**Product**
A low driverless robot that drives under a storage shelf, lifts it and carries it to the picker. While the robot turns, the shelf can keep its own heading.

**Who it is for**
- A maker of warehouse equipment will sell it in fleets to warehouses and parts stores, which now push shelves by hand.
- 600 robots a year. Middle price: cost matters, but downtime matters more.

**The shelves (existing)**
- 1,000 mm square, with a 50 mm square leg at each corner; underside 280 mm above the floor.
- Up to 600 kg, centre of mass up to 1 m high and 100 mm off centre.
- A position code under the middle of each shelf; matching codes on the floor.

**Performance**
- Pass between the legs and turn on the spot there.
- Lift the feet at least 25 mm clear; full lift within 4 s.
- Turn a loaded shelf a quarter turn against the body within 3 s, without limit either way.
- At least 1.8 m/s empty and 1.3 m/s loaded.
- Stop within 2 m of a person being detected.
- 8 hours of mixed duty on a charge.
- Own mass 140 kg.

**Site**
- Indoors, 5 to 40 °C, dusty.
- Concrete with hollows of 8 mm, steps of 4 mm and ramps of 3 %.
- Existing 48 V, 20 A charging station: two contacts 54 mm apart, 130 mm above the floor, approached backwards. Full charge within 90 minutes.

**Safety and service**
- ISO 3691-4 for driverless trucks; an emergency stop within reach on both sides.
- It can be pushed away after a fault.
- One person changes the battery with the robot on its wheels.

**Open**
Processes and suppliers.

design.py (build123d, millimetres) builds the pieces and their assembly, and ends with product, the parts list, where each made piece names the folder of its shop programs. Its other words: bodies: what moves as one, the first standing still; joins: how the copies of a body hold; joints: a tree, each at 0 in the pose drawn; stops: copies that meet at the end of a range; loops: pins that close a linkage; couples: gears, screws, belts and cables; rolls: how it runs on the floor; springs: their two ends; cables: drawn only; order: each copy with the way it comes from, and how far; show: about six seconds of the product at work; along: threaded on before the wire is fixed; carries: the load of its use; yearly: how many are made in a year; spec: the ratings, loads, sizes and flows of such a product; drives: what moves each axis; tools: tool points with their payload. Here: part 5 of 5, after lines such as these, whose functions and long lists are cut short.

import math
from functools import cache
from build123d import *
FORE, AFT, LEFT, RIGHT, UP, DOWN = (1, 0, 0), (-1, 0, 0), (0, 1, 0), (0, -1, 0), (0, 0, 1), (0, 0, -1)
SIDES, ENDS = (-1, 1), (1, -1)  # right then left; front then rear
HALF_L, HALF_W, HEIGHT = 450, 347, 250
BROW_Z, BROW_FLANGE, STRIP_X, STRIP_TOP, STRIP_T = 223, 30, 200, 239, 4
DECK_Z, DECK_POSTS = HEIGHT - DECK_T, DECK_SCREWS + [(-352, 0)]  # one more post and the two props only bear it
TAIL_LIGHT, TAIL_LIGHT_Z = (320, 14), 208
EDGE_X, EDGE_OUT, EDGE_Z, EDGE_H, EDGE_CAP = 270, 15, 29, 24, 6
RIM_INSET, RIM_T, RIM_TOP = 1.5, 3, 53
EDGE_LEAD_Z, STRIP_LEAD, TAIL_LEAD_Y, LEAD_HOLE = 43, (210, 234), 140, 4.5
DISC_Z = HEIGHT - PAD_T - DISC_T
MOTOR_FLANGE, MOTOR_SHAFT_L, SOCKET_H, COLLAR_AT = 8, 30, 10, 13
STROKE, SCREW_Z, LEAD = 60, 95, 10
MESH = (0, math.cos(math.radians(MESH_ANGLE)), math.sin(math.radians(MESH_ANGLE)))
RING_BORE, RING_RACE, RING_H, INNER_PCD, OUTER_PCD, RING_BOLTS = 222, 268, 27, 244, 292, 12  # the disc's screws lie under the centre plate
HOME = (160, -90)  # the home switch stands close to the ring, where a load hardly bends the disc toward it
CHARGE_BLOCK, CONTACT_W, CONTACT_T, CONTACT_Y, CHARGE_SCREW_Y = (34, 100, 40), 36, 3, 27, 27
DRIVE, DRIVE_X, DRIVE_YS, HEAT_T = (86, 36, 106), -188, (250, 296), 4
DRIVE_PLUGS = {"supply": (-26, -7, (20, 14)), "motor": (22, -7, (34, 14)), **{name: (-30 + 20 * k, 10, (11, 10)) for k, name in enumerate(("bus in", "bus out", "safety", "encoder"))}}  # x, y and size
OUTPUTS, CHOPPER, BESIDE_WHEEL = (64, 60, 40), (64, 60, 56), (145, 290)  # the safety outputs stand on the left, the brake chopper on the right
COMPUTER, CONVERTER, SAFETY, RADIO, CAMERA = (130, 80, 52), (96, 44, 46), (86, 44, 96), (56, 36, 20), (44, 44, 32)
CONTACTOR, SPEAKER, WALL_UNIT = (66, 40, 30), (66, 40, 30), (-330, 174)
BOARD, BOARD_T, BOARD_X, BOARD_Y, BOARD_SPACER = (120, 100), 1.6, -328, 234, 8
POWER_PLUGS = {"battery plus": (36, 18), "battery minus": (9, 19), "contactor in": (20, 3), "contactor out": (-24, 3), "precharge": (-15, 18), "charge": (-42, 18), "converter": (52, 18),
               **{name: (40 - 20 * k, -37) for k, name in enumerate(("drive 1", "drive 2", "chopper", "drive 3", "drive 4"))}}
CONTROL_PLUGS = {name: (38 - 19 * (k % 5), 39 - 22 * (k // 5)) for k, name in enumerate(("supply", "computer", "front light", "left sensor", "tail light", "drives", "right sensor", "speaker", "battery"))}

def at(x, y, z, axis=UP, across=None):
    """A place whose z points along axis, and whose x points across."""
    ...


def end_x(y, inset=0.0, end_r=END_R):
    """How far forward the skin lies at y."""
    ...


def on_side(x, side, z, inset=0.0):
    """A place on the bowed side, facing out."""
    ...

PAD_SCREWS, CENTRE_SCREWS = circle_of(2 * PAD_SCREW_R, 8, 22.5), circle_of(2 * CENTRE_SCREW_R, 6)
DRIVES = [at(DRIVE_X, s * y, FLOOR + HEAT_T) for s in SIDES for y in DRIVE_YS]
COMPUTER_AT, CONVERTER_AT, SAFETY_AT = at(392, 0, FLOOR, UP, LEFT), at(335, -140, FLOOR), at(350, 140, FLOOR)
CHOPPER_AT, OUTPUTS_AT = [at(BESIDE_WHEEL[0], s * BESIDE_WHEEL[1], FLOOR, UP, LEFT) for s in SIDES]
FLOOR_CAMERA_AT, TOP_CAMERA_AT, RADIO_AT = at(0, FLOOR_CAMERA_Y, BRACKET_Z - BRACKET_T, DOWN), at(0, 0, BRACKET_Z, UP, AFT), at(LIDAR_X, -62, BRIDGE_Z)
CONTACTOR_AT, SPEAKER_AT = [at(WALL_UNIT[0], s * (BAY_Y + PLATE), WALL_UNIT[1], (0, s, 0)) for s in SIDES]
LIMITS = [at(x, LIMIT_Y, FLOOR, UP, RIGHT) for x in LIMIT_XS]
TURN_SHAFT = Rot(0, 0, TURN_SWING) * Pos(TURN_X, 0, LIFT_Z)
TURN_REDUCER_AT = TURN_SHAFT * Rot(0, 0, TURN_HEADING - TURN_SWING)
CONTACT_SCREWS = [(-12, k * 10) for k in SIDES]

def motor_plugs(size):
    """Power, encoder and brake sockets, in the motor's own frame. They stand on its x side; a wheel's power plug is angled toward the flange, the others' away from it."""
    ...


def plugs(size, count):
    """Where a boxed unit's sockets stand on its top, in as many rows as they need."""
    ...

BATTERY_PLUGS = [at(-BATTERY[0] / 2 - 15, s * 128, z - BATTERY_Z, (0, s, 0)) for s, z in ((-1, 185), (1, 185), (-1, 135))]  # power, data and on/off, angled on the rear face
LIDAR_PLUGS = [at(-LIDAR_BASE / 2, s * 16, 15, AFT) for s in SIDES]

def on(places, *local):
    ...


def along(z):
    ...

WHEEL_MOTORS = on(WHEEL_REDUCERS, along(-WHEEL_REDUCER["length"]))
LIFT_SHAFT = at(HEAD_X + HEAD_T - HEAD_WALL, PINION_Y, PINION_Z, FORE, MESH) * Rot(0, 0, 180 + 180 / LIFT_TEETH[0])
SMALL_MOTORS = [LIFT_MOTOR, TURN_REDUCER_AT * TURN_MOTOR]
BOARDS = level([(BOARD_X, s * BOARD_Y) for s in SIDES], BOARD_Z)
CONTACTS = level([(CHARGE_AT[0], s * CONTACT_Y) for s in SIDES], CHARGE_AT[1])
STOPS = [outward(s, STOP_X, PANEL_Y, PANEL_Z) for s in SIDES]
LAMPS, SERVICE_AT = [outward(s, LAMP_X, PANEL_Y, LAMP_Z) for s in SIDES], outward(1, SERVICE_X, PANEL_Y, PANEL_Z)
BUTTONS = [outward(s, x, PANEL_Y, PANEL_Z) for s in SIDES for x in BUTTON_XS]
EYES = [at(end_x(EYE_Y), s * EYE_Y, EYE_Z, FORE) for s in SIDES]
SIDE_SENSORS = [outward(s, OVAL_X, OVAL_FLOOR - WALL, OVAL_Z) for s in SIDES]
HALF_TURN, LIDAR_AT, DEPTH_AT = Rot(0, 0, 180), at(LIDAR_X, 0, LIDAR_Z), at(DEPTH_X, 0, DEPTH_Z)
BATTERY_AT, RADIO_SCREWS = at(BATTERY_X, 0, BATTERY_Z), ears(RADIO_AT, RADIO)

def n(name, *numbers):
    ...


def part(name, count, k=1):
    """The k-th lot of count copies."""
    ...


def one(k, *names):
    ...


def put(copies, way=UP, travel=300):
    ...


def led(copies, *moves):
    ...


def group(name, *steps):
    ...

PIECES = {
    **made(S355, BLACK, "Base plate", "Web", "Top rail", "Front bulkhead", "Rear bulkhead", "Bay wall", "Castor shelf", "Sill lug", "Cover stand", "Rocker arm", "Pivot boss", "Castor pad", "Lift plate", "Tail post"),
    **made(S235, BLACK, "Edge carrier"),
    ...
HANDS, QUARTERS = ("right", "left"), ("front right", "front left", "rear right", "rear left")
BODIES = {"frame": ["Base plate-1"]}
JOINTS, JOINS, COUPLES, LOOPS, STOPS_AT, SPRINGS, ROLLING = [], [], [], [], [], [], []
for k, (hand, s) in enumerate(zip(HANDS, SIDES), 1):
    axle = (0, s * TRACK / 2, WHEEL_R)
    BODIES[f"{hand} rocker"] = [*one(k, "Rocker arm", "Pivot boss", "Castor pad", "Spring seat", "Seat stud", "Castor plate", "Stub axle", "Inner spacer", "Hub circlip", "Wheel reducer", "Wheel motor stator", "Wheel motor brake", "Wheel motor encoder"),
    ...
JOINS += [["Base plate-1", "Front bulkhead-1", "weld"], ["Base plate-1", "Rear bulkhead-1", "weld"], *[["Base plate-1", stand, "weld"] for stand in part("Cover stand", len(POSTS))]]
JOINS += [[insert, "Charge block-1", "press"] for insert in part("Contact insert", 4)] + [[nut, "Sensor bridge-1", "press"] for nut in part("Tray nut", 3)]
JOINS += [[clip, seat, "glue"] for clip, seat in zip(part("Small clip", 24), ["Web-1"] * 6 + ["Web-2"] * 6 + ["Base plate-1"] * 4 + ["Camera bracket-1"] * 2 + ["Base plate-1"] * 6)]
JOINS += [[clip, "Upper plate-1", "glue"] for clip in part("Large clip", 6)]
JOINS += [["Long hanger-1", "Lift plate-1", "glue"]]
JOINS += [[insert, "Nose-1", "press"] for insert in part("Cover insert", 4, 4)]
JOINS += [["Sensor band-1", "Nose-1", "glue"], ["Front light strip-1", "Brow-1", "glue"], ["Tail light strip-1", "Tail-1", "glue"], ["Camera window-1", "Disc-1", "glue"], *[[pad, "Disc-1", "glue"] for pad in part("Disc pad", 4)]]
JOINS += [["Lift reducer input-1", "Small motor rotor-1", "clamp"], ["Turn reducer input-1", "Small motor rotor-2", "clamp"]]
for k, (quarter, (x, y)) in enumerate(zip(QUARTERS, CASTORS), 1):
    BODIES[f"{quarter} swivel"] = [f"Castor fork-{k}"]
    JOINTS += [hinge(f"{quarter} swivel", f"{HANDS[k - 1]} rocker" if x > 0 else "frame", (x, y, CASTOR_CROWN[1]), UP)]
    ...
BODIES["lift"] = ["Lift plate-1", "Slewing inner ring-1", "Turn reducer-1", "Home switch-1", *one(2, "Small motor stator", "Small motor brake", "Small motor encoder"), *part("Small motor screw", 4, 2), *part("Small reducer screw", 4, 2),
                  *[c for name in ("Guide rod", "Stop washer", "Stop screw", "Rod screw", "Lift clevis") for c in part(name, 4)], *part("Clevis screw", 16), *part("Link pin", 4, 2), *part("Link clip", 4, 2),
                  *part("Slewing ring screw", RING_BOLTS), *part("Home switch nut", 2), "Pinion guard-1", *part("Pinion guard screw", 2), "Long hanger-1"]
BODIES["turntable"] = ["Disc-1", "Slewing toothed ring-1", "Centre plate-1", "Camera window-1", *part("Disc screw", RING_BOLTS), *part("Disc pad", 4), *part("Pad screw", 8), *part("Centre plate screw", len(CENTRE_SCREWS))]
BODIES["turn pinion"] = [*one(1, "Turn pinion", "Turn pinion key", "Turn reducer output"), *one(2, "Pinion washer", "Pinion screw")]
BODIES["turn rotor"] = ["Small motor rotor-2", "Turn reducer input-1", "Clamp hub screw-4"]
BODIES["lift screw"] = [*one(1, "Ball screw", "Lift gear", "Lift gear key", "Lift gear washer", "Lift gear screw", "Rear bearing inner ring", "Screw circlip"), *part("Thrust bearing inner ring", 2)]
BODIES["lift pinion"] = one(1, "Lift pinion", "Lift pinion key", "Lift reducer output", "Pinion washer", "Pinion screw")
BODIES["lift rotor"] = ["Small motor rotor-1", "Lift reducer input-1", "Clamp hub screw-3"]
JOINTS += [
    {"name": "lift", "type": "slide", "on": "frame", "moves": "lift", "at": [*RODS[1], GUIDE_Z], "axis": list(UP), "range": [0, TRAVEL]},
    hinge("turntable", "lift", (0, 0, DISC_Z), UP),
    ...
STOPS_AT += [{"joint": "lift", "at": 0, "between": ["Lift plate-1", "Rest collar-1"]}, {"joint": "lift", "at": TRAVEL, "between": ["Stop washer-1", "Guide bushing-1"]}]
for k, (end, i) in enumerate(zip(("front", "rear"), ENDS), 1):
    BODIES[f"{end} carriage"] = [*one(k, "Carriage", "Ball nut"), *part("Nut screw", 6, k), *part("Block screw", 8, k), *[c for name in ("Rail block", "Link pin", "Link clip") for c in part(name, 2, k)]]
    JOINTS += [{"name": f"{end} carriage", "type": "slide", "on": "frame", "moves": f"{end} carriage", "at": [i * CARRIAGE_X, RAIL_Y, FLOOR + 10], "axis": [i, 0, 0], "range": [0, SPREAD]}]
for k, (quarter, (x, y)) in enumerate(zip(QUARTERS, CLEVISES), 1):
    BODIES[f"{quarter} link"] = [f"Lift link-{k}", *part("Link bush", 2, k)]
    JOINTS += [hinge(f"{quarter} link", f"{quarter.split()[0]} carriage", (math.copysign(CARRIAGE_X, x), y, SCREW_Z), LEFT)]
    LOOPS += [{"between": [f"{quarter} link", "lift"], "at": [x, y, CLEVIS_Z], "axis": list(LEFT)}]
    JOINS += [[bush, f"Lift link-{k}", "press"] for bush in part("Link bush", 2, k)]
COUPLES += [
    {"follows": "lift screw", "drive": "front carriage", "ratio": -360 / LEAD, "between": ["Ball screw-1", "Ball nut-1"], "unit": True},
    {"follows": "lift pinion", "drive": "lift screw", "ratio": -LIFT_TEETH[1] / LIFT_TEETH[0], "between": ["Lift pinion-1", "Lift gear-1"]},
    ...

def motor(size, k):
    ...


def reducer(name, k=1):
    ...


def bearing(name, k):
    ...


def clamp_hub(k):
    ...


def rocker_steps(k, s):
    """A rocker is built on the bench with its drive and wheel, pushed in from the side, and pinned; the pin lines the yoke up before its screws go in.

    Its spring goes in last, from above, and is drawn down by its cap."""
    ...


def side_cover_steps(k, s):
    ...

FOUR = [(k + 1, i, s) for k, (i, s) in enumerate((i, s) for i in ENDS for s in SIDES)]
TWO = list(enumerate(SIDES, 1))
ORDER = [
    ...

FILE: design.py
    *[step for k, i, s in FOUR for step in (group(f"guide {k}", put(f"Guide bushing-{k}"), put(f"Guide rod-{k}"), put(f"Stop washer-{k}", DOWN), put(f"Stop screw-{k}", DOWN), put(f"Rest collar-{k}")), put(f"@guide {k}"), put(part("Guide screw", 4, k), (0, s, 0)))],
    put(part("Limit switch", 2)), put(part("Limit switch screw", 4)), *[led(buffer, (0, 0, way * 30), (0, s * 200, 0)) for k, s in TWO for buffer, way in zip(part("Rocker buffer", 2, k), (1, -1))],
    # running gear
    *[step for k, s in TWO for step in rocker_steps(k, s)],
    *[step for k, i, s in FOUR for step in (put(one(k, "Castor plate", "Castor fork") + part("Castor wheels", 2, k), DOWN), put(part("Castor screw", 4, k), DOWN))],
    # the lift drive is built on the bench, from the screw's head to the clevises, and lowered on its blocks and dowels; then the shims are fitted to the gaps
    *[group(f"link {k}", put(f"Lift link-{k}"), put(part("Link bush", 2, k), LEFT), put(f"Lift clevis-{k}"), put(f"Link pin-{k + 4}", (0, -s, 0)), put(f"Link clip-{k + 4}", (-i, 0, 0), 30)) for k, i, s in FOUR],
    group("lift gearmotor", put(reducer("Lift")), put(motor("Small", 1), AFT), put(part("Small motor screw", 4), AFT), clamp_hub(3), put("Lift pinion key-1", LIFT_SHAFT.x_axis.direction)),
    group("lift head", put("Lift head-1"), put(bearing("Thrust", 2), AFT), put(bearing("Thrust", 1), AFT), put("Bearing retainer-1", AFT), put(part("Retainer screw", 4), AFT), put("@lift gearmotor", AFT), put(part("Small reducer screw", 4), FORE),
          put("Lift pinion-1", FORE), put("Pinion washer-1", FORE), put("Pinion screw-1", FORE)),
    group("lift drive", put(["Ball screw-1", *part("Ball nut", 2)]), *[step for k, i in enumerate(ENDS, 1) for step in (put(f"Carriage-{k}", (i, 0, 0)), put(part("Nut screw", 6, k), (-i, 0, 0), 40))],
          put(bearing("Rear", 1), AFT), put("Screw circlip-1", AFT), put("Screw pedestal-1", AFT), *[step for k, i, s in FOUR for step in (put(f"@link {k}"), put(f"Link pin-{k}", (0, s, 0)), put(f"Link clip-{k}", AFT, 40))],
          put("@lift head", FORE), led("Lift gear key-1", Vector(MESH) * 5, (200, 0, 0)), put("Lift gear-1", FORE), put("Lift gear washer-1", FORE), put("Lift gear screw-1", FORE), put("Gear guard-1", FORE), put(part("Gear guard screw", 2), FORE)),
    put("@lift drive"), put(part("Block screw", 16) + part("Pedestal screw", 2)), put(part("Lift head foot screw", 2), DOWN), put(n("Lift head shim", 1, 3)), put(n("Lift head shim", 2, 4)), put(part("Lift head screw", 4), FORE),
    # both code cameras
    group("cameras", put("Camera bracket-1"), put("Floor camera-1", DOWN), put(part("Unit screw", 2, 8), DOWN), put("Shelf camera-1"), put(part("Unit screw", 2, 9)), put("Small clip-17", RIGHT), put("Small clip-18", LEFT)),
    led("@cameras", (0, 8, 0), (0, 0, 300)), put(part("Camera bracket screw", 2), DOWN),
    # lift plate with the turntable's drive; the clevises centre it, and then the rods are screwed to it where their guides put them
    group("turn gearmotor", put(reducer("Turn")), put(motor("Small", 2), TURN_REDUCER_AT.x_axis.direction), put(part("Small motor screw", 4, 2), TURN_REDUCER_AT.x_axis.direction), clamp_hub(4), put("Turn pinion key-1", TURN_SHAFT.x_axis.direction)),
    group("lift plate", put("Lift plate-1"), put("@turn gearmotor", DOWN), put(part("Small reducer screw", 4, 2)), put(["Slewing inner ring-1", "Slewing toothed ring-1"]), put(part("Slewing ring screw", RING_BOLTS)),
          put("Turn pinion-1"), put("Pinion washer-2"), put("Pinion screw-2"), put("Home switch-1"), put("Home switch nut-1"), put("Home switch nut-2", DOWN), put("Pinion guard-1"), put(part("Pinion guard screw", 2)), put("Long hanger-1", DOWN)),
    put("@lift plate"), put(part("Clevis screw", 16)), put(part("Rod screw", 4)),
    # electrics
    *[led(copies, (0, 0, 30), (0, s * 200, 0)) for k, s in TWO for copies in (f"Heat plate-{k}", part("Servo drive", 2, k))], put(part("Drive screw", 8)), put(part("Board spacer", 8)), put(["Power board-1", "Control board-1"]), put(part("Board screw", 8)),
    led("Contactor-1", (0, -3, 0), (0, 0, 300)), put(part("Unit screw", 2, 6), RIGHT), put("Speaker-1", LEFT), put(part("Unit screw", 2, 7), LEFT),
    put([*one(1, "Computer", "Converter", "Safety controller", "Brake chopper", "Safety output module"), *part("Deck prop", 2)]), put(part("Unit screw", 10)), put(part("Prop screw", 2), DOWN),
    group("sensor bridge", put("Sensor bridge-1"), put(part("Tray nut", 3), DOWN), put(["Radio-1", *part("Liner post", 2)]), put(part("Liner screw", 2), DOWN), put("Depth camera-1", DOWN), put(part("Sensor screw", 2, 3) + part("Radio screw", 2)), put(part("Radio nut", 2), DOWN)),
    put("@sensor bridge"), put(part("Bridge screw", 4)), put(part("Battery runner", 2)), put(part("Runner screw", 4), DOWN),
    # slot, upper plate and disc
    put("Slot liner-1"), put(n("Liner screw", 3, 4, 5, 6)),
    group("upper plate", put("Upper plate-1"), put(part("Deck post", len(DECK_POSTS))), put(part("Deck post screw", len(DECK_POSTS)) + part("Large clip", 6), DOWN), put("Brow-1", DOWN), put(part("Brow screw", 6), DOWN), put("Front light strip-1", FORE)),
    put("@upper plate"), put(part("Upper plate screw", 6) + part("Lifting point screw", 2) + part("Prop circlip", 2)),
    group("disc", put("Disc-1"), put(part("Disc pad", 4)), put(part("Pad screw", 8)), put("Camera window-1")),
    put("@disc"), put(part("Disc screw", RING_BOLTS)), put("Centre plate-1"), put(part("Centre plate screw", len(CENTRE_SCREWS))),
    *[step for k, s in TWO for step in (put(f"Sill-{k}", (0, s, 0)), put(part("Sill screw", 2, k), (0, s, 0)))],
    *[step for k, i in enumerate(ENDS, 1) for step in (put(f"Safety edge-{k}", (i, 0, 0)), put(part("Edge cap", 2, k), DOWN))],
    # the lidar slides in from the front on its tray, and is levelled through the upper plate
    group("lidar", put("Lidar tray-1"), put("Lidar-1"), put(part("Sensor screw", 4), DOWN), put(part("Tray levelling screw", 3))), put("@lidar", FORE), put(part("Tray screw", 3)),
    # the battery slides in from behind and is plugged there; the covers slide on from their sides, and the deck hides their screws
    put("Battery-1", AFT),
    group("battery clamp", put("Battery clamp-1"), put("Charge block-1", AFT), put(part("Charge block screw", 2), FORE), put(part("Contact insert", 4)), put(part("Charge contact", 2)), put(part("Contact screw", 4))),
    led("@battery clamp", (0, 0, 21), (-200, 0, 0)), put(part("Clamp screw", 2)),
    group("nose", put("Nose-1"), put(part("Cover insert", 4, 4), AFT, 400), put("Sensor band-1", AFT, 400), put(part("Eye sensor", 2), AFT, 400), put(part("Cover post", 2, 4), AFT, 400), put(part("Cover screw", 4, 4), AFT, 400)),
    put("@nose", FORE, 400), put(part("Post screw", 2, 4)),
    *[step for k, s in TWO for step in side_cover_steps(k, s)],
    group("tail", put("Tail-1"), put("Tail light strip-1", AFT)), put("@tail", AFT), put(part("Tail screw", 4), AFT), put("Deck-1"), put(part("Deck screw", 4)),
]

# ---------------------------------------------------------------- wiring

ORANGE, GREEN, GREY, YELLOW, RED, DARK = "#e06a10 plastic", "#2f8a3c plastic", "#8a8c90 plastic", "#e8c21a plastic", "#c0281e plastic", "black rubber"


def cable(d, finish, *way):
    """Straight runs between corners, bent at three diameters. A body's name opens a run on that body; between two runs the cable hangs free."""
    runs, through = [], []
    for item in way if isinstance(way[0], str) else ("frame", *way):
        if isinstance(item, str):
            runs.append((item, []))
        else:
            runs[-1][1].append(item.position if isinstance(item, Location) else Vector(item))
    for carrier, points in runs:
        legs = [(b - a).normalized() for a, b in zip(points, points[1:])]
        marks = [(points[0], legs[0])]
        for point, a, b in zip(points[1:], legs, legs[1:]):
            reach = (3 * d + 0.5) * math.tan(math.radians(a.get_angle(b)) / 2)
            marks += [(point - a * reach, a), (point + b * reach, b)]
        for point, leg in [*marks, (points[-1], legs[-1])]:
            if not through or (point - Vector(through[-1][1])).length > 2 or point == points[-1]:
                through.append([carrier, [round(v, 1) for v in point], [round(v, 3) for v in leg]])
    return {"d": d, "finish": finish, "through": through}


def sockets(place, size, count):
    return [place * Pos(x, y, z + SOCKET_H) for x, y, z in plugs(size, count)]


MOUTH = along(SOCKET_H - 1)
DRIVE_IO = [{name: p * Pos(x, y, DRIVE[2] + SOCKET_H) for name, (x, y, _) in DRIVE_PLUGS.items()} for p in DRIVES]
MOTOR_IO = [on([p], *[q * MOUTH for q in motor_plugs(size)]) for size, places in ((80, WHEEL_MOTORS), (60, SMALL_MOTORS)) for p in places]  # power, encoder, brake
COMPUTER_IO, SAFETY_IO, CONVERTER_IO, CONTACTOR_IO = sockets(COMPUTER_AT, COMPUTER, 12), sockets(SAFETY_AT, SAFETY, 12), sockets(CONVERTER_AT, CONVERTER, 5), sockets(CONTACTOR_AT, CONTACTOR, 3)
OUTPUT_IO, CHOPPER_IO = sockets(OUTPUTS_AT, OUTPUTS, 12), sockets(CHOPPER_AT, CHOPPER, 1)[0]
POWER_IO, CONTROL_IO = [{name: board * Pos(*spot, BOARD_T) for name, spot in spots_of.items()} for board, spots_of in zip(BOARDS, (POWER_PLUGS, CONTROL_PLUGS))]
BATTERY_IO, LIDAR_IO = on([BATTERY_AT], *BATTERY_PLUGS), [LIDAR_AT * p * MOUTH for p in LIDAR_PLUGS]
CAMERA_IO = on([FLOOR_CAMERA_AT, TOP_CAMERA_AT], at(0, CAMERA[1] / 2, 18, LEFT) * MOUTH)
DEPTH_IO, RADIO_IO, SPEAKER_IO = DEPTH_AT * at(-12.5, 0, -4, AFT) * MOUTH, RADIO_AT * at(0, -RADIO[1] / 2, RADIO[2] / 2, RIGHT) * MOUTH, sockets(SPEAKER_AT, SPEAKER, 1)[0]
CONTACT_IO, LIMIT_IO, HOME_IO = on(CONTACTS, Pos(*CONTACT_SCREWS[0], CONTACT_T + 4)), on(LIMITS, at(15, 0, 5, FORE)), at(*HOME, DISC_Z - 54, DOWN)
SERVICE_IO = SERVICE_AT * at(0, 0, -16, DOWN)
STOP_IO, LAMP_IO, EYE_IO, SENSOR_IO = [on(places, at(0, 0, -depth, DOWN)) for places, depth in ((STOPS, 38), (LAMPS, 18), (EYES, 16), (SIDE_SENSORS, 8))]
BUTTON_IO = on(BUTTONS, at(-3, 0, -27, DOWN), at(3, 0, -27, DOWN))
ON_OFF_IO, RELEASE_IO = on(BUTTONS[::2], at(0, -5, -27, DOWN))  # the second poles of the power button and the brake release
LAMP_LEADS = ((RED, 1.5), (GREY, -1.5))  # one above the other
EDGE_IO = [at(i * (HALF_L - RIM_INSET), 0, EDGE_LEAD_Z, (-i, 0, 0)) for i in ENDS]
STRIP_IO = [on_side(STRIP_LEAD[0], 1, STRIP_LEAD[1], STRIP_T) * Rot(180, 0, 0), at(-end_x(TAIL_LEAD_Y, STRIP_T), TAIL_LEAD_Y, TAIL_LIGHT_Z, FORE)]
CHARGE_IO = [POWER_IO["charge"] * Pos(0, s * 3.6) for s in SIDES]

# Rails
#   48 V, 60 A and 120 A for 10 s: the battery, behind its BMS and fuse, feeds the power board's M5 terminals through 10 mm2. The contacts charge it at 20 A, in 75 minutes,
#     through a 25 A fuse and an ideal diode. The right panel's first button works the pack's on/off input.
#   48 V drives: the safety outputs first charge this rail through 22 ohms, and then close the contactor; if it isn't up within 1 s, they let go again. A slow 0.8 A fuse on the board guards each core of that lead.
#     2 x 4 mm2, XT60 and a 30 A fuse go to each wheel drive; 2 x 1.5 mm2, XT30 and a 15 A fuse to lift and turntable. The brake chopper hangs on it behind the contactor, on 2 x 2.5 mm2, and burns what the pack can't take back.
#   24 V, 10 A: the converter, ahead of the contactor and through a 10 A fuse, feeds computer, control board with its sounder, safety controller and safety outputs; these feed the drives' logic,
#     so that the absolute encoders stay alive. The socket in the left panel goes to the outputs' second supply input, behind its diode: there a hand-held 24 V pack stands in for a dead battery, fuse or converter.
#   5 V and 3.3 V, 0.5 A: made on the control board, for side sensors and logic.
# Motors: each has its own drive of 20 A, 50 A peak; an orange cable carries its phases (2.5 mm2 to a wheel, 1.5 mm2 and the 24 V brake to the others), a green one its encoder.
#   Drive 1 right wheel, 2 turntable, 3 left wheel, 4 lift. CAN runs from the computer through the control board to drives and battery.
#   120 ohms end the bus (ISO 11898-2) in the computer and in the turntable's drive, the last of the line; the other drives' terminators are off.
# Safety controller: it reads both stop buttons, both edges, the lidar's safe outputs, both reset buttons and the lift's two switches, and lights the ready lamps.
#   Its outputs work, in two channels each, the safe torque off of every drive (which lets the brakes of lift and turntable fall), both wheel brakes, and the contactor, whose mirror contact it watches.
#   Lidar, stop button and edge all make a stop of category 1: the motors brake, watched by speed, and at rest torque goes off and the brakes fall; after a button or edge the contactor opens too.
#   With the lift down that is at 1.5 m/s2 from 2.1 m/s; with it up, at 0.8 m/s2 from 1.5 m/s, to which the speed monitor then holds it.
#   The wheel brakes stop it only if supply or ramp fails: with 600 kg at 0.85 m/s2, and 430 J each.
#   The lift's overtravel switch cuts its torque. While the left panel's first button is held and torque is off, the outputs lift the wheel brakes, and the robot can be pushed;
#   with the reset button held too, they lift the lift's brake, and a shelf sinks to the floor against the motor's shorted windings.
# Computer: lidar, depth camera, both code cameras, radio, the nose's range sensors and the turntable's home switch. Nothing has a fan.
# A lead to a cover has a plug, and 200 mm of slack that isn't drawn; of the cable ties only the clips on the main runs are drawn
CABLES = [
    cable(7, RED, POWER_IO["contactor in"], (-308, -231, 174), CONTACTOR_IO[2]),  # contactor, in
    cable(7, RED, CONTACTOR_IO[0], (-352, -231, 174), POWER_IO["contactor out"]),  # contactor, out
    cable(9, ORANGE, "right rocker", MOTOR_IO[0][0], (0, -186, 150), (-30, -186, 150), "frame", (-92, -186, 150), (-145, -186, 150), (-166, -186, 172), (-166, -208, 194), (-166, -257, 194), DRIVE_IO[0]["motor"]),  # right wheel motor
    cable(9, ORANGE, "left rocker", MOTOR_IO[1][0], (0, 186, 150), (-30, 186, 150), "frame", (-92, 186, 150), (-135, 186, 150), (-135, 302, 150), (-135, 302, 210), (-135, 243, 210), (-166, 243, 178), DRIVE_IO[2]["motor"]),  # left wheel motor
    cable(9, ORANGE, "lift", MOTOR_IO[3][0], (-108, -123, 158), (-108, -170, 158), (-108, -170, 128), "frame", (-164, -170, 140), (-164, -170, 161), (-132, -170, 193), (-132, -270, 193), (-166, -303, 193), DRIVE_IO[1]["motor"]),  # turntable motor and brake
    cable(9, ORANGE, MOTOR_IO[2][0], (98, 66, 159), (98, 110, 159), (112, 140, 159), (112, 192, 159), (78, 192, 193), (-166, 192, 193), (-166, 289, 193), DRIVE_IO[3]["motor"]),  # lift motor and brake
    cable(9, RED, POWER_IO["drive 1"], (-288, -271, 171), (-288, -293, 193), (-264, -317, 193), (-214, -317, 193), (-214, -257, 193), DRIVE_IO[0]["supply"]),  # supply of the right wheel drive
    cable(9, RED, POWER_IO["drive 3"], (-348, -271, 219), (-348, 243, 219), (-278, 243, 219), (-258, 243, 199), (-214, 243, 199), DRIVE_IO[2]["supply"]),  # supply of the left wheel drive
    cable(7, RED, POWER_IO["drive 2"], (-308, -271, 188), (-246, -271, 188), (-214, -303, 188), DRIVE_IO[1]["supply"]),  # supply of the turntable drive
    cable(7, RED, POWER_IO["drive 4"], (-368, -271, 219), (-400, -239, 219), (-362, -201, 219), (-362, 262, 219), (-272, 262, 219), (-240, 262, 187), (-214, 289, 187), DRIVE_IO[3]["supply"]),  # supply of the lift drive
    cable(7, RED, along(7) * BATTERY_IO[0], (-421, -216, 192), (-292, -216, 192), POWER_IO["battery plus"]),  # battery, plus
    cable(7, DARK, along(-7) * BATTERY_IO[0], (-421, -240, 178), (-343, -240, 178), (-319, -215, 178), POWER_IO["battery minus"]),  # battery, minus
    cable(8, RED, POWER_IO["chopper"], (-328, -271, 219), (-328, -325, 219), (110, -325, 219), (145, -290, 219), CHOPPER_IO),  # brake chopper
    cable(5, GREEN, "right rocker", MOTOR_IO[0][1], (0, -66, 160), (-17, -100, 160), (-17, -194, 160), (-35, -194, 160), "frame", (-100, -194, 166), (-158, -194, 166), (-158, -212, 184), (-158, -240, 184), DRIVE_IO[0]["encoder"]),  # right wheel encoder
    cable(5, GREEN, "left rocker", MOTOR_IO[1][1], (0, 66, 160), (-17, 100, 160), (-17, 194, 160), (-35, 194, 160), "frame", (-100, 194, 166), (-139, 194, 166), (-139, 226, 166), (-139, 240, 180), (-158, 260, 180), DRIVE_IO[2]["encoder"]),  # left wheel encoder
    cable(5, GREEN, "lift", MOTOR_IO[3][1], (-96, -152, 158), (-96, -152, 138), "frame", (-134, -158, 150), (-134, -158, 179), (-134, -262, 179), (-158, -286, 179), DRIVE_IO[1]["encoder"]),  # turntable encoder
    cable(5, GREEN, MOTOR_IO[2][1], (80, 66, 183), (80, 194, 183), (-136, 194, 183), (-136, 284, 183), (-158, 306, 183), DRIVE_IO[3]["encoder"]),  # lift encoder
    cable(4, YELLOW, "left rocker", MOTOR_IO[1][2], (0, 91, 167), (0, 194, 167), (20, 194, 167), "frame", (65, 194, 167), (84, 194, 167), (84, 194, 91), (84, 266, 91), (100, 266, 107), (145, 266, 107), OUTPUT_IO[4]),  # left wheel brake
    cable(4, YELLOW, "right rocker", MOTOR_IO[0][2], (0, -91, 167), (0, -194, 167), (20, -194, 167), "frame", (65, -194, 167), (90, -194, 167), (90, 196, 167), (90, 196, 95), (90, 248, 95), (90, 266, 113), (165, 266, 113), OUTPUT_IO[0]),  # right wheel brake
    cable(5, YELLOW, OUTPUT_IO[8], (125, 266, 98), (125, 254, 110), (125, 254, 206), (125, 210, 206), (-178, 210, 206), (-178, 260, 206), DRIVE_IO[2]["safety"]),  # 24 V, safe torque off and speed of the left wheel drive
    cable(5, YELLOW, OUTPUT_IO[9], (125, 282, 214), (125, 210, 214), (-178, 210, 214), (-178, 306, 214), DRIVE_IO[3]["safety"]),  # 24 V, safe torque off and speed of the lift drive
    cable(5, YELLOW, OUTPUT_IO[5], (145, 282, 166), (263, 282, 166), (263, -210, 166), (263, -210, 124), (135, -210, 124), (135, -210, 206), (-178, -210, 206), (-178, -240, 176), DRIVE_IO[0]["safety"]),  # 24 V, safe torque off and speed of the right wheel drive
    cable(5, YELLOW, OUTPUT_IO[1], (165, 282, 138), (263, 282, 138), (263, 282, 178), (263, -258, 178), (183, -258, 178), (183, -210, 178), (183, -210, 214), (-178, -210, 214), (-178, -286, 214), DRIVE_IO[1]["safety"]),  # 24 V, safe torque off and speed of the turntable drive
    cable(5, RED, CONTACT_IO[0], (-420, -37, 220), (-370, -37, 220), (-370, -177, 220), (-370, -220, 178), CHARGE_IO[0]),  # charging, plus
    cable(5, DARK, CONTACT_IO[1], (-420, 17, 204), (-370, 17, 204), (-370, -169, 204), (-370, -212, 160), CHARGE_IO[1]),  # charging, minus
    cable(5, RED, POWER_IO["converter"], (-276, -216, 167), (-252, -240, 167), (-222, -210, 167), (-94, -210, 167), (-64, -210, 198), (108, -210, 198), (108, -210, 116), (150, -210, 116), (170, -214, 116), (266, -214, 116), (266, -140, 116), (297, -140, 116), CONVERTER_IO[0]),  # supply of the converter
    cable(4, YELLOW, CONTACTOR_IO[1], (-330, -214, 174), (-346, -230, 174), (-346, -230, 206), (-330, -230, 222), (-330, 232, 222), (-330, 232, 194), (-170, 232, 194), (-170, 252, 214), (-74, 252, 214), (-74, 218, 214), (96, 218, 214), (96, 298, 214), (125, 298, 214), OUTPUT_IO[10]),  # contactor's coil and mirror contact
    cable(4, YELLOW, POWER_IO["precharge"], (-343, -216, 189), (-323, -196, 189), (-323, -196, 223), (-323, 236, 223), (-267, 236, 223), (-267, 308, 223), (-75, 308, 223), (-75, 292, 207), (-75, 218, 207), (96, 218, 207), (96, 314, 207), (125, 314, 207), OUTPUT_IO[11]),  # precharge contact
    cable(4, YELLOW, SAFETY_IO[0], (314, 129, 164), (314, 298, 164), (165, 298, 164), OUTPUT_IO[2]),  # safe bus to the output module
    cable(5, DARK, CONVERTER_IO[4], (373, -140, 150), (321, -140, 150), (321, 170, 150), (321, 196, 176), (321, 306, 176), (215, 306, 176), (195, 314, 176), (165, 314, 176), OUTPUT_IO[3]),  # 24 V to the output module
    cable(3, YELLOW, RELEASE_IO, (222, 287, 155), (164, 287, 155), (145, 287, 135), (145, 298, 125), OUTPUT_IO[6]),  # brake release, two cores
    cable(4, DARK, SERVICE_IO, (136, 301, 150), (136, 301, 122), (145, 314, 105), OUTPUT_IO[7]),  # service socket, two cores
    cable(4, GREY, CAMERA_IO[1], (0, -44.5, 164), (0, -44.5, 45), (42, -44.5, 45), (60, -44.5, 39), (222, -44.5, 39), (222, -44.5, 117), (222, -82, 117), (372, -82, 117), (372, -54, 117), COMPUTER_IO[6]),  # shelf camera
    cable(3, GREY, "lift", HOME_IO, (*HOME, 110), "frame", (202, -90, 125), (202, -90, 140), (232, -79, 140), (412, -79, 140), (412, -54, 140), COMPUTER_IO[0]),  # home switch
    cable(4, GREY, LIDAR_IO[0], (313, -16, 164), (313, -44, 164), (313, -44, 136), (344, -11, 136), (372, -11, 136), COMPUTER_IO[8]),  # lidar's data
    cable(4, GREY, DEPTH_IO, (383, 0, 126), (383, 28, 126), (412, 28, 126), (412, 11, 108), COMPUTER_IO[3]),  # depth camera
    cable(4, YELLOW, LIDAR_IO[1], (324, 16, 164), (324, 129, 164), (357, 129, 164), SAFETY_IO[3]),  # lidar's supply and safe outputs
    cable(4, YELLOW, STOP_IO[0], (191, -282, 150), (191, -266, 166), (269, -266, 166), (269, 129, 166), (315, 129, 166), (328, 129, 152), SAFETY_IO[1]),  # right stop button
    cable(4, YELLOW, STOP_IO[1], (191, 282, 150), (191, 260, 172), (295, 260, 172), (295, 151, 172), (314, 151, 152), SAFETY_IO[6]),  # left stop button
    cable(3, YELLOW, EDGE_IO[0], (437, 0, 43), (437, 82, 43), (313, 82, 43), (313, 114, 43), (386, 114, 43), (386, 114, 159), (386, 151, 159), SAFETY_IO[11]),  # front safety edge
    cable(3, YELLOW, EDGE_IO[1], (-418, 0, 43), (-418, 188, 43), (-418, 188, 181), (-418, 226, 181), (-158, 226, 181), (-158, 210, 198), (187, 210, 198), (187, 210, 158), (187, 235, 158), (261, 235, 158), (261, 200, 158), (343, 200, 158), (343, 151, 158), SAFETY_IO[8]),  # rear safety edge
    cable(4, DARK, CONVERTER_IO[3], (354, -140, 122), (316, -140, 122), (316, -54, 122), (390, -54, 122), (412, -32, 122), COMPUTER_IO[1]),  # 24 V to the computer
    cable(4, DARK, CONVERTER_IO[2], (335, -140, 110), (355, -120, 110), (355, -120, 176), (355, 112, 176), (355, 129, 160), (386, 129, 160), SAFETY_IO[5]),  # 24 V to the safety controller
    cable(4, DARK, CONVERTER_IO[1], (316, -140, 158), (300, -124, 158), (300, 136, 158), (264, 172, 130), (264, 214, 130), (197, 214, 130), (197, 210, 90), (197, 210, 39), (-227, 210, 39), (-227, 210, 163), (-227, 273, 163), (-290, 273, 163), CONTROL_IO["supply"]),  # 24 V to the control board
    cable(4, GREY, COMPUTER_IO[11], (372, 54, 116), (372, 84, 116), (372, 84, 52), (294, 84, 52), (294, 116, 52), (270, 140, 52), (270, 140, 116), (270, 216, 116), (203, 216, 116), (203, 216, 39), (-247, 216, 39), (-247, 216, 163), (-247, 262, 163), (-292, 262, 163), (-309, 273, 163), CONTROL_IO["computer"]),  # CAN to the control board
    cable(3, DARK, STRIP_IO[0], (210, 318, 236), (85, 318, 236), (73, 330, 236), (-309, 330, 236), (-309, 330, 207), (-309, 292, 207), (-328, 273, 207), CONTROL_IO["front light"]),  # front light strip
    cable(3, DARK, STRIP_IO[1], (-428, 140, 208), (-366, 140, 208), (-366, 273, 208), CONTROL_IO["tail light"]),  # tail light strip
    cable(3, DARK, SPEAKER_IO, (-330, 220, 174), (-344, 234, 174), (-328, 251, 174), CONTROL_IO["speaker"]),  # sounder
    cable(4, GREY, CONTROL_IO["drives"], (-290, 251, 175), (-246, 251, 175), (-246, 306, 175), (-218, 306, 175), DRIVE_IO[3]["bus in"]),  # CAN to the lift drive
    cable(4, GREY, DRIVE_IO[3]["bus out"], (-198, 306, 174), (-198, 260, 174), DRIVE_IO[2]["bus out"]),  # CAN to the left wheel drive
    cable(4, GREY, DRIVE_IO[2]["bus in"], (-218, 260, 182), (-272, 260, 182), (-272, 222, 220), (-272, -240, 220), (-218, -240, 166), DRIVE_IO[0]["bus in"]),  # CAN to the right wheel drive
    cable(4, GREY, DRIVE_IO[0]["bus out"], (-198, -240, 174), (-198, -286, 174), DRIVE_IO[1]["bus out"]),  # CAN to the turntable drive
    cable(4, GREY, BATTERY_IO[1], (-421, 234, 185), (-347, 234, 185), (-347, 251, 169), CONTROL_IO["battery"]),  # CAN to the battery
    cable(3, GREY, ON_OFF_IO, (222, -277, 145), (128, -277, 145), (128, -277, 223), (98, -307, 223), (-319, -307, 223), (-319, -265, 223), (-398, -265, 223), (-398, -189, 223), (-398, -189, 135), (-421, -189, 135), BATTERY_IO[2]),  # power button to the battery's on/off input, two cores
    cable(4, GREY, COMPUTER_IO[5], (412, 54, 114), (438, 54, 140), (438, 54, 160), (372, 54, 160), (372, 129, 160), SAFETY_IO[4]),  # state of the safety circuit
    cable(4, GREY, RADIO_IO, (388, -108, 156), (438, -108, 106), (438, -52, 106), (412, -52, 132), (412, -11, 132), COMPUTER_IO[2]),  # radio, powered over Ethernet
    cable(4, GREY, CAMERA_IO[0], (0, -31.5, 123), (0, -31.5, 39), (232, -31.5, 39), (232, -31.5, 81), (232, -82, 81), (372, -82, 81), (372, -82, 137), (372, 32, 137), COMPUTER_IO[10]),  # floor camera
    cable(3, GREY, LIMIT_IO[1], (181, -101, 40), (245, -101, 40), (245, 167, 40), (245, 167, 72), (280, 167, 72), (280, 167, 124), (355, 167, 124), (355, 167, 158), (372, 151, 158), SAFETY_IO[10]),  # lift's overtravel switch
    cable(3, GREY, LIMIT_IO[0], (69, -105, 40), (247, -105, 40), (247, -105, 66), (247, 101, 66), (247, 101, 172), (307, 101, 172), (357, 151, 172), SAFETY_IO[9]),  # lift down switch
    cable(4, GREY, BUTTON_IO[3], (246, -290, 150), (274, -270, 178), (274, 102, 178), (343, 102, 178), (343, 129, 152), SAFETY_IO[2]),  # right panel: four cores, for shut-down, reset, lamp and their return
    cable(4, GREY, BUTTON_IO[7], (246, 290, 150), (328, 290, 150), (328, 274, 166), (328, 151, 166), SAFETY_IO[7]),  # left panel: three cores, for reset, lamp and their return
    cable(3, GREY, EYE_IO[0], (406, -210, 69), (406, -210, 99), (401, -190, 99), (401, -144, 99), (401, -114, 69), (316, -114, 69), (316, -70, 113), (334, -70, 113), (372, -32, 113), COMPUTER_IO[7]),  # right range sensor in the nose
    cable(3, GREY, EYE_IO[1], (406, 210, 69), (406, 210, 99), (401, 190, 99), (401, 96, 99), (438, 96, 99), (438, 82, 113), (438, 32, 113), (412, 32, 113), COMPUTER_IO[4]),  # left range sensor in the nose
    cable(3, GREY, SENSOR_IO[0], (-246, -285, 147), (-246, -285, 193), (-276, -285, 223), (-276, 221, 223), (-309, 221, 223), (-309, 221, 165), (-309, 251, 165), CONTROL_IO["right sensor"]),  # right side sensor
    cable(3, GREY, SENSOR_IO[1], (-246, 285, 147), (-246, 285, 171), (-347, 285, 171), (-347, 273, 159), CONTROL_IO["left sensor"]),  # left side sensor
    cable(4, GREY, BUTTON_IO[2], (240, -273, 150), (215, -273, 150), (215, -289, 150), (219, -297, 150), BUTTON_IO[0]),  # right panel: on to the power button
    cable(4, GREY, BUTTON_IO[6], (240, 273, 150), (215, 273, 150), (215, 289, 150), (219, 297, 150), BUTTON_IO[4]),  # left panel: on to the brake release
    *[cable(2, colour, along(dz) * BUTTON_IO[1], (225, -295, 150 + dz), (225, -286, 155 + dz), (225, -270, 155 + dz), (156, -270, 155 + dz), along(dz) * LAMP_IO[0]) for colour, dz in LAMP_LEADS],  # right panel: on to the lamp, and back
    *[cable(2, colour, along(dz) * BUTTON_IO[5], (225, 295, 150 + dz), (225, 286, 155 + dz), (225, 270, 155 + dz), (156, 270, 155 + dz), along(dz) * LAMP_IO[1]) for colour, dz in LAMP_LEADS],  # left panel: on to the lamp, and back
]

product = {
    "name": "Shelf-lifting mobile robot, 600 kg",
    "yearly": 600,
    "pieces": PIECES,
    "bodies": BODIES,
    "joins": JOINS,
    "joints": JOINTS,
    "stops": STOPS_AT,
    "loops": LOOPS,
    "couples": COUPLES,
    "springs": SPRINGS,
    "drives": [
        # 2.4 Nm (6 at the drive's peak of 50 A) x 15 x 0.92
        *[{"joint": f"{hand} wheel", "by": motor("Wheel", k)[:2], "rated": 33, "peak": 80, "speed": 1200, "brake": True} for k, hand in enumerate(HANDS, 1)],
        # 1.27 Nm x 25 x 0.92 on a lead of 10 at 0.9, through the links at their flattest; as they steepen, the drive lowers its torque limit to keep that force. The speed falls from 34 to 9 mm/s on the way up, and its mean is given
        {"joint": "lift", "by": motor("Small", 1)[:2], "rated": 9500, "peak": 19000, "speed": 18, "brake": True},
        # 1.27 Nm x 135 x 0.87
        {"joint": "turntable", "by": motor("Small", 2)[:2], "rated": 149, "peak": 298, "speed": 133, "brake": True},
    ],
    "tools": [{"on": "Disc-1", "at": [0, 0, HEIGHT], "payload_kg": 600}],
    "rolls": {"along": list(FORE), "wheels": ROLLING},
    "carries": [{"on": part("Disc pad", 4), "newtons": 5890}],
    "cables": CABLES,
    "order": ORDER,
    "show": [
        {"move": {"roll": 500}, "seconds": 1.2},
        {"move": {"lift": STROKE}, "seconds": 1.5},
        {"move": {"turntable": 90}, "seconds": 1.2},
        {"move": {"roll": 0}, "seconds": 1.2},
        {"move": {"lift": 0}, "seconds": 1.2},
    ],
    "spec": {"size": [2 * (HALF_L + EDGE_OUT), None, HEIGHT], "grams": 140000, "volts": 48, "run_hours": 8},
}
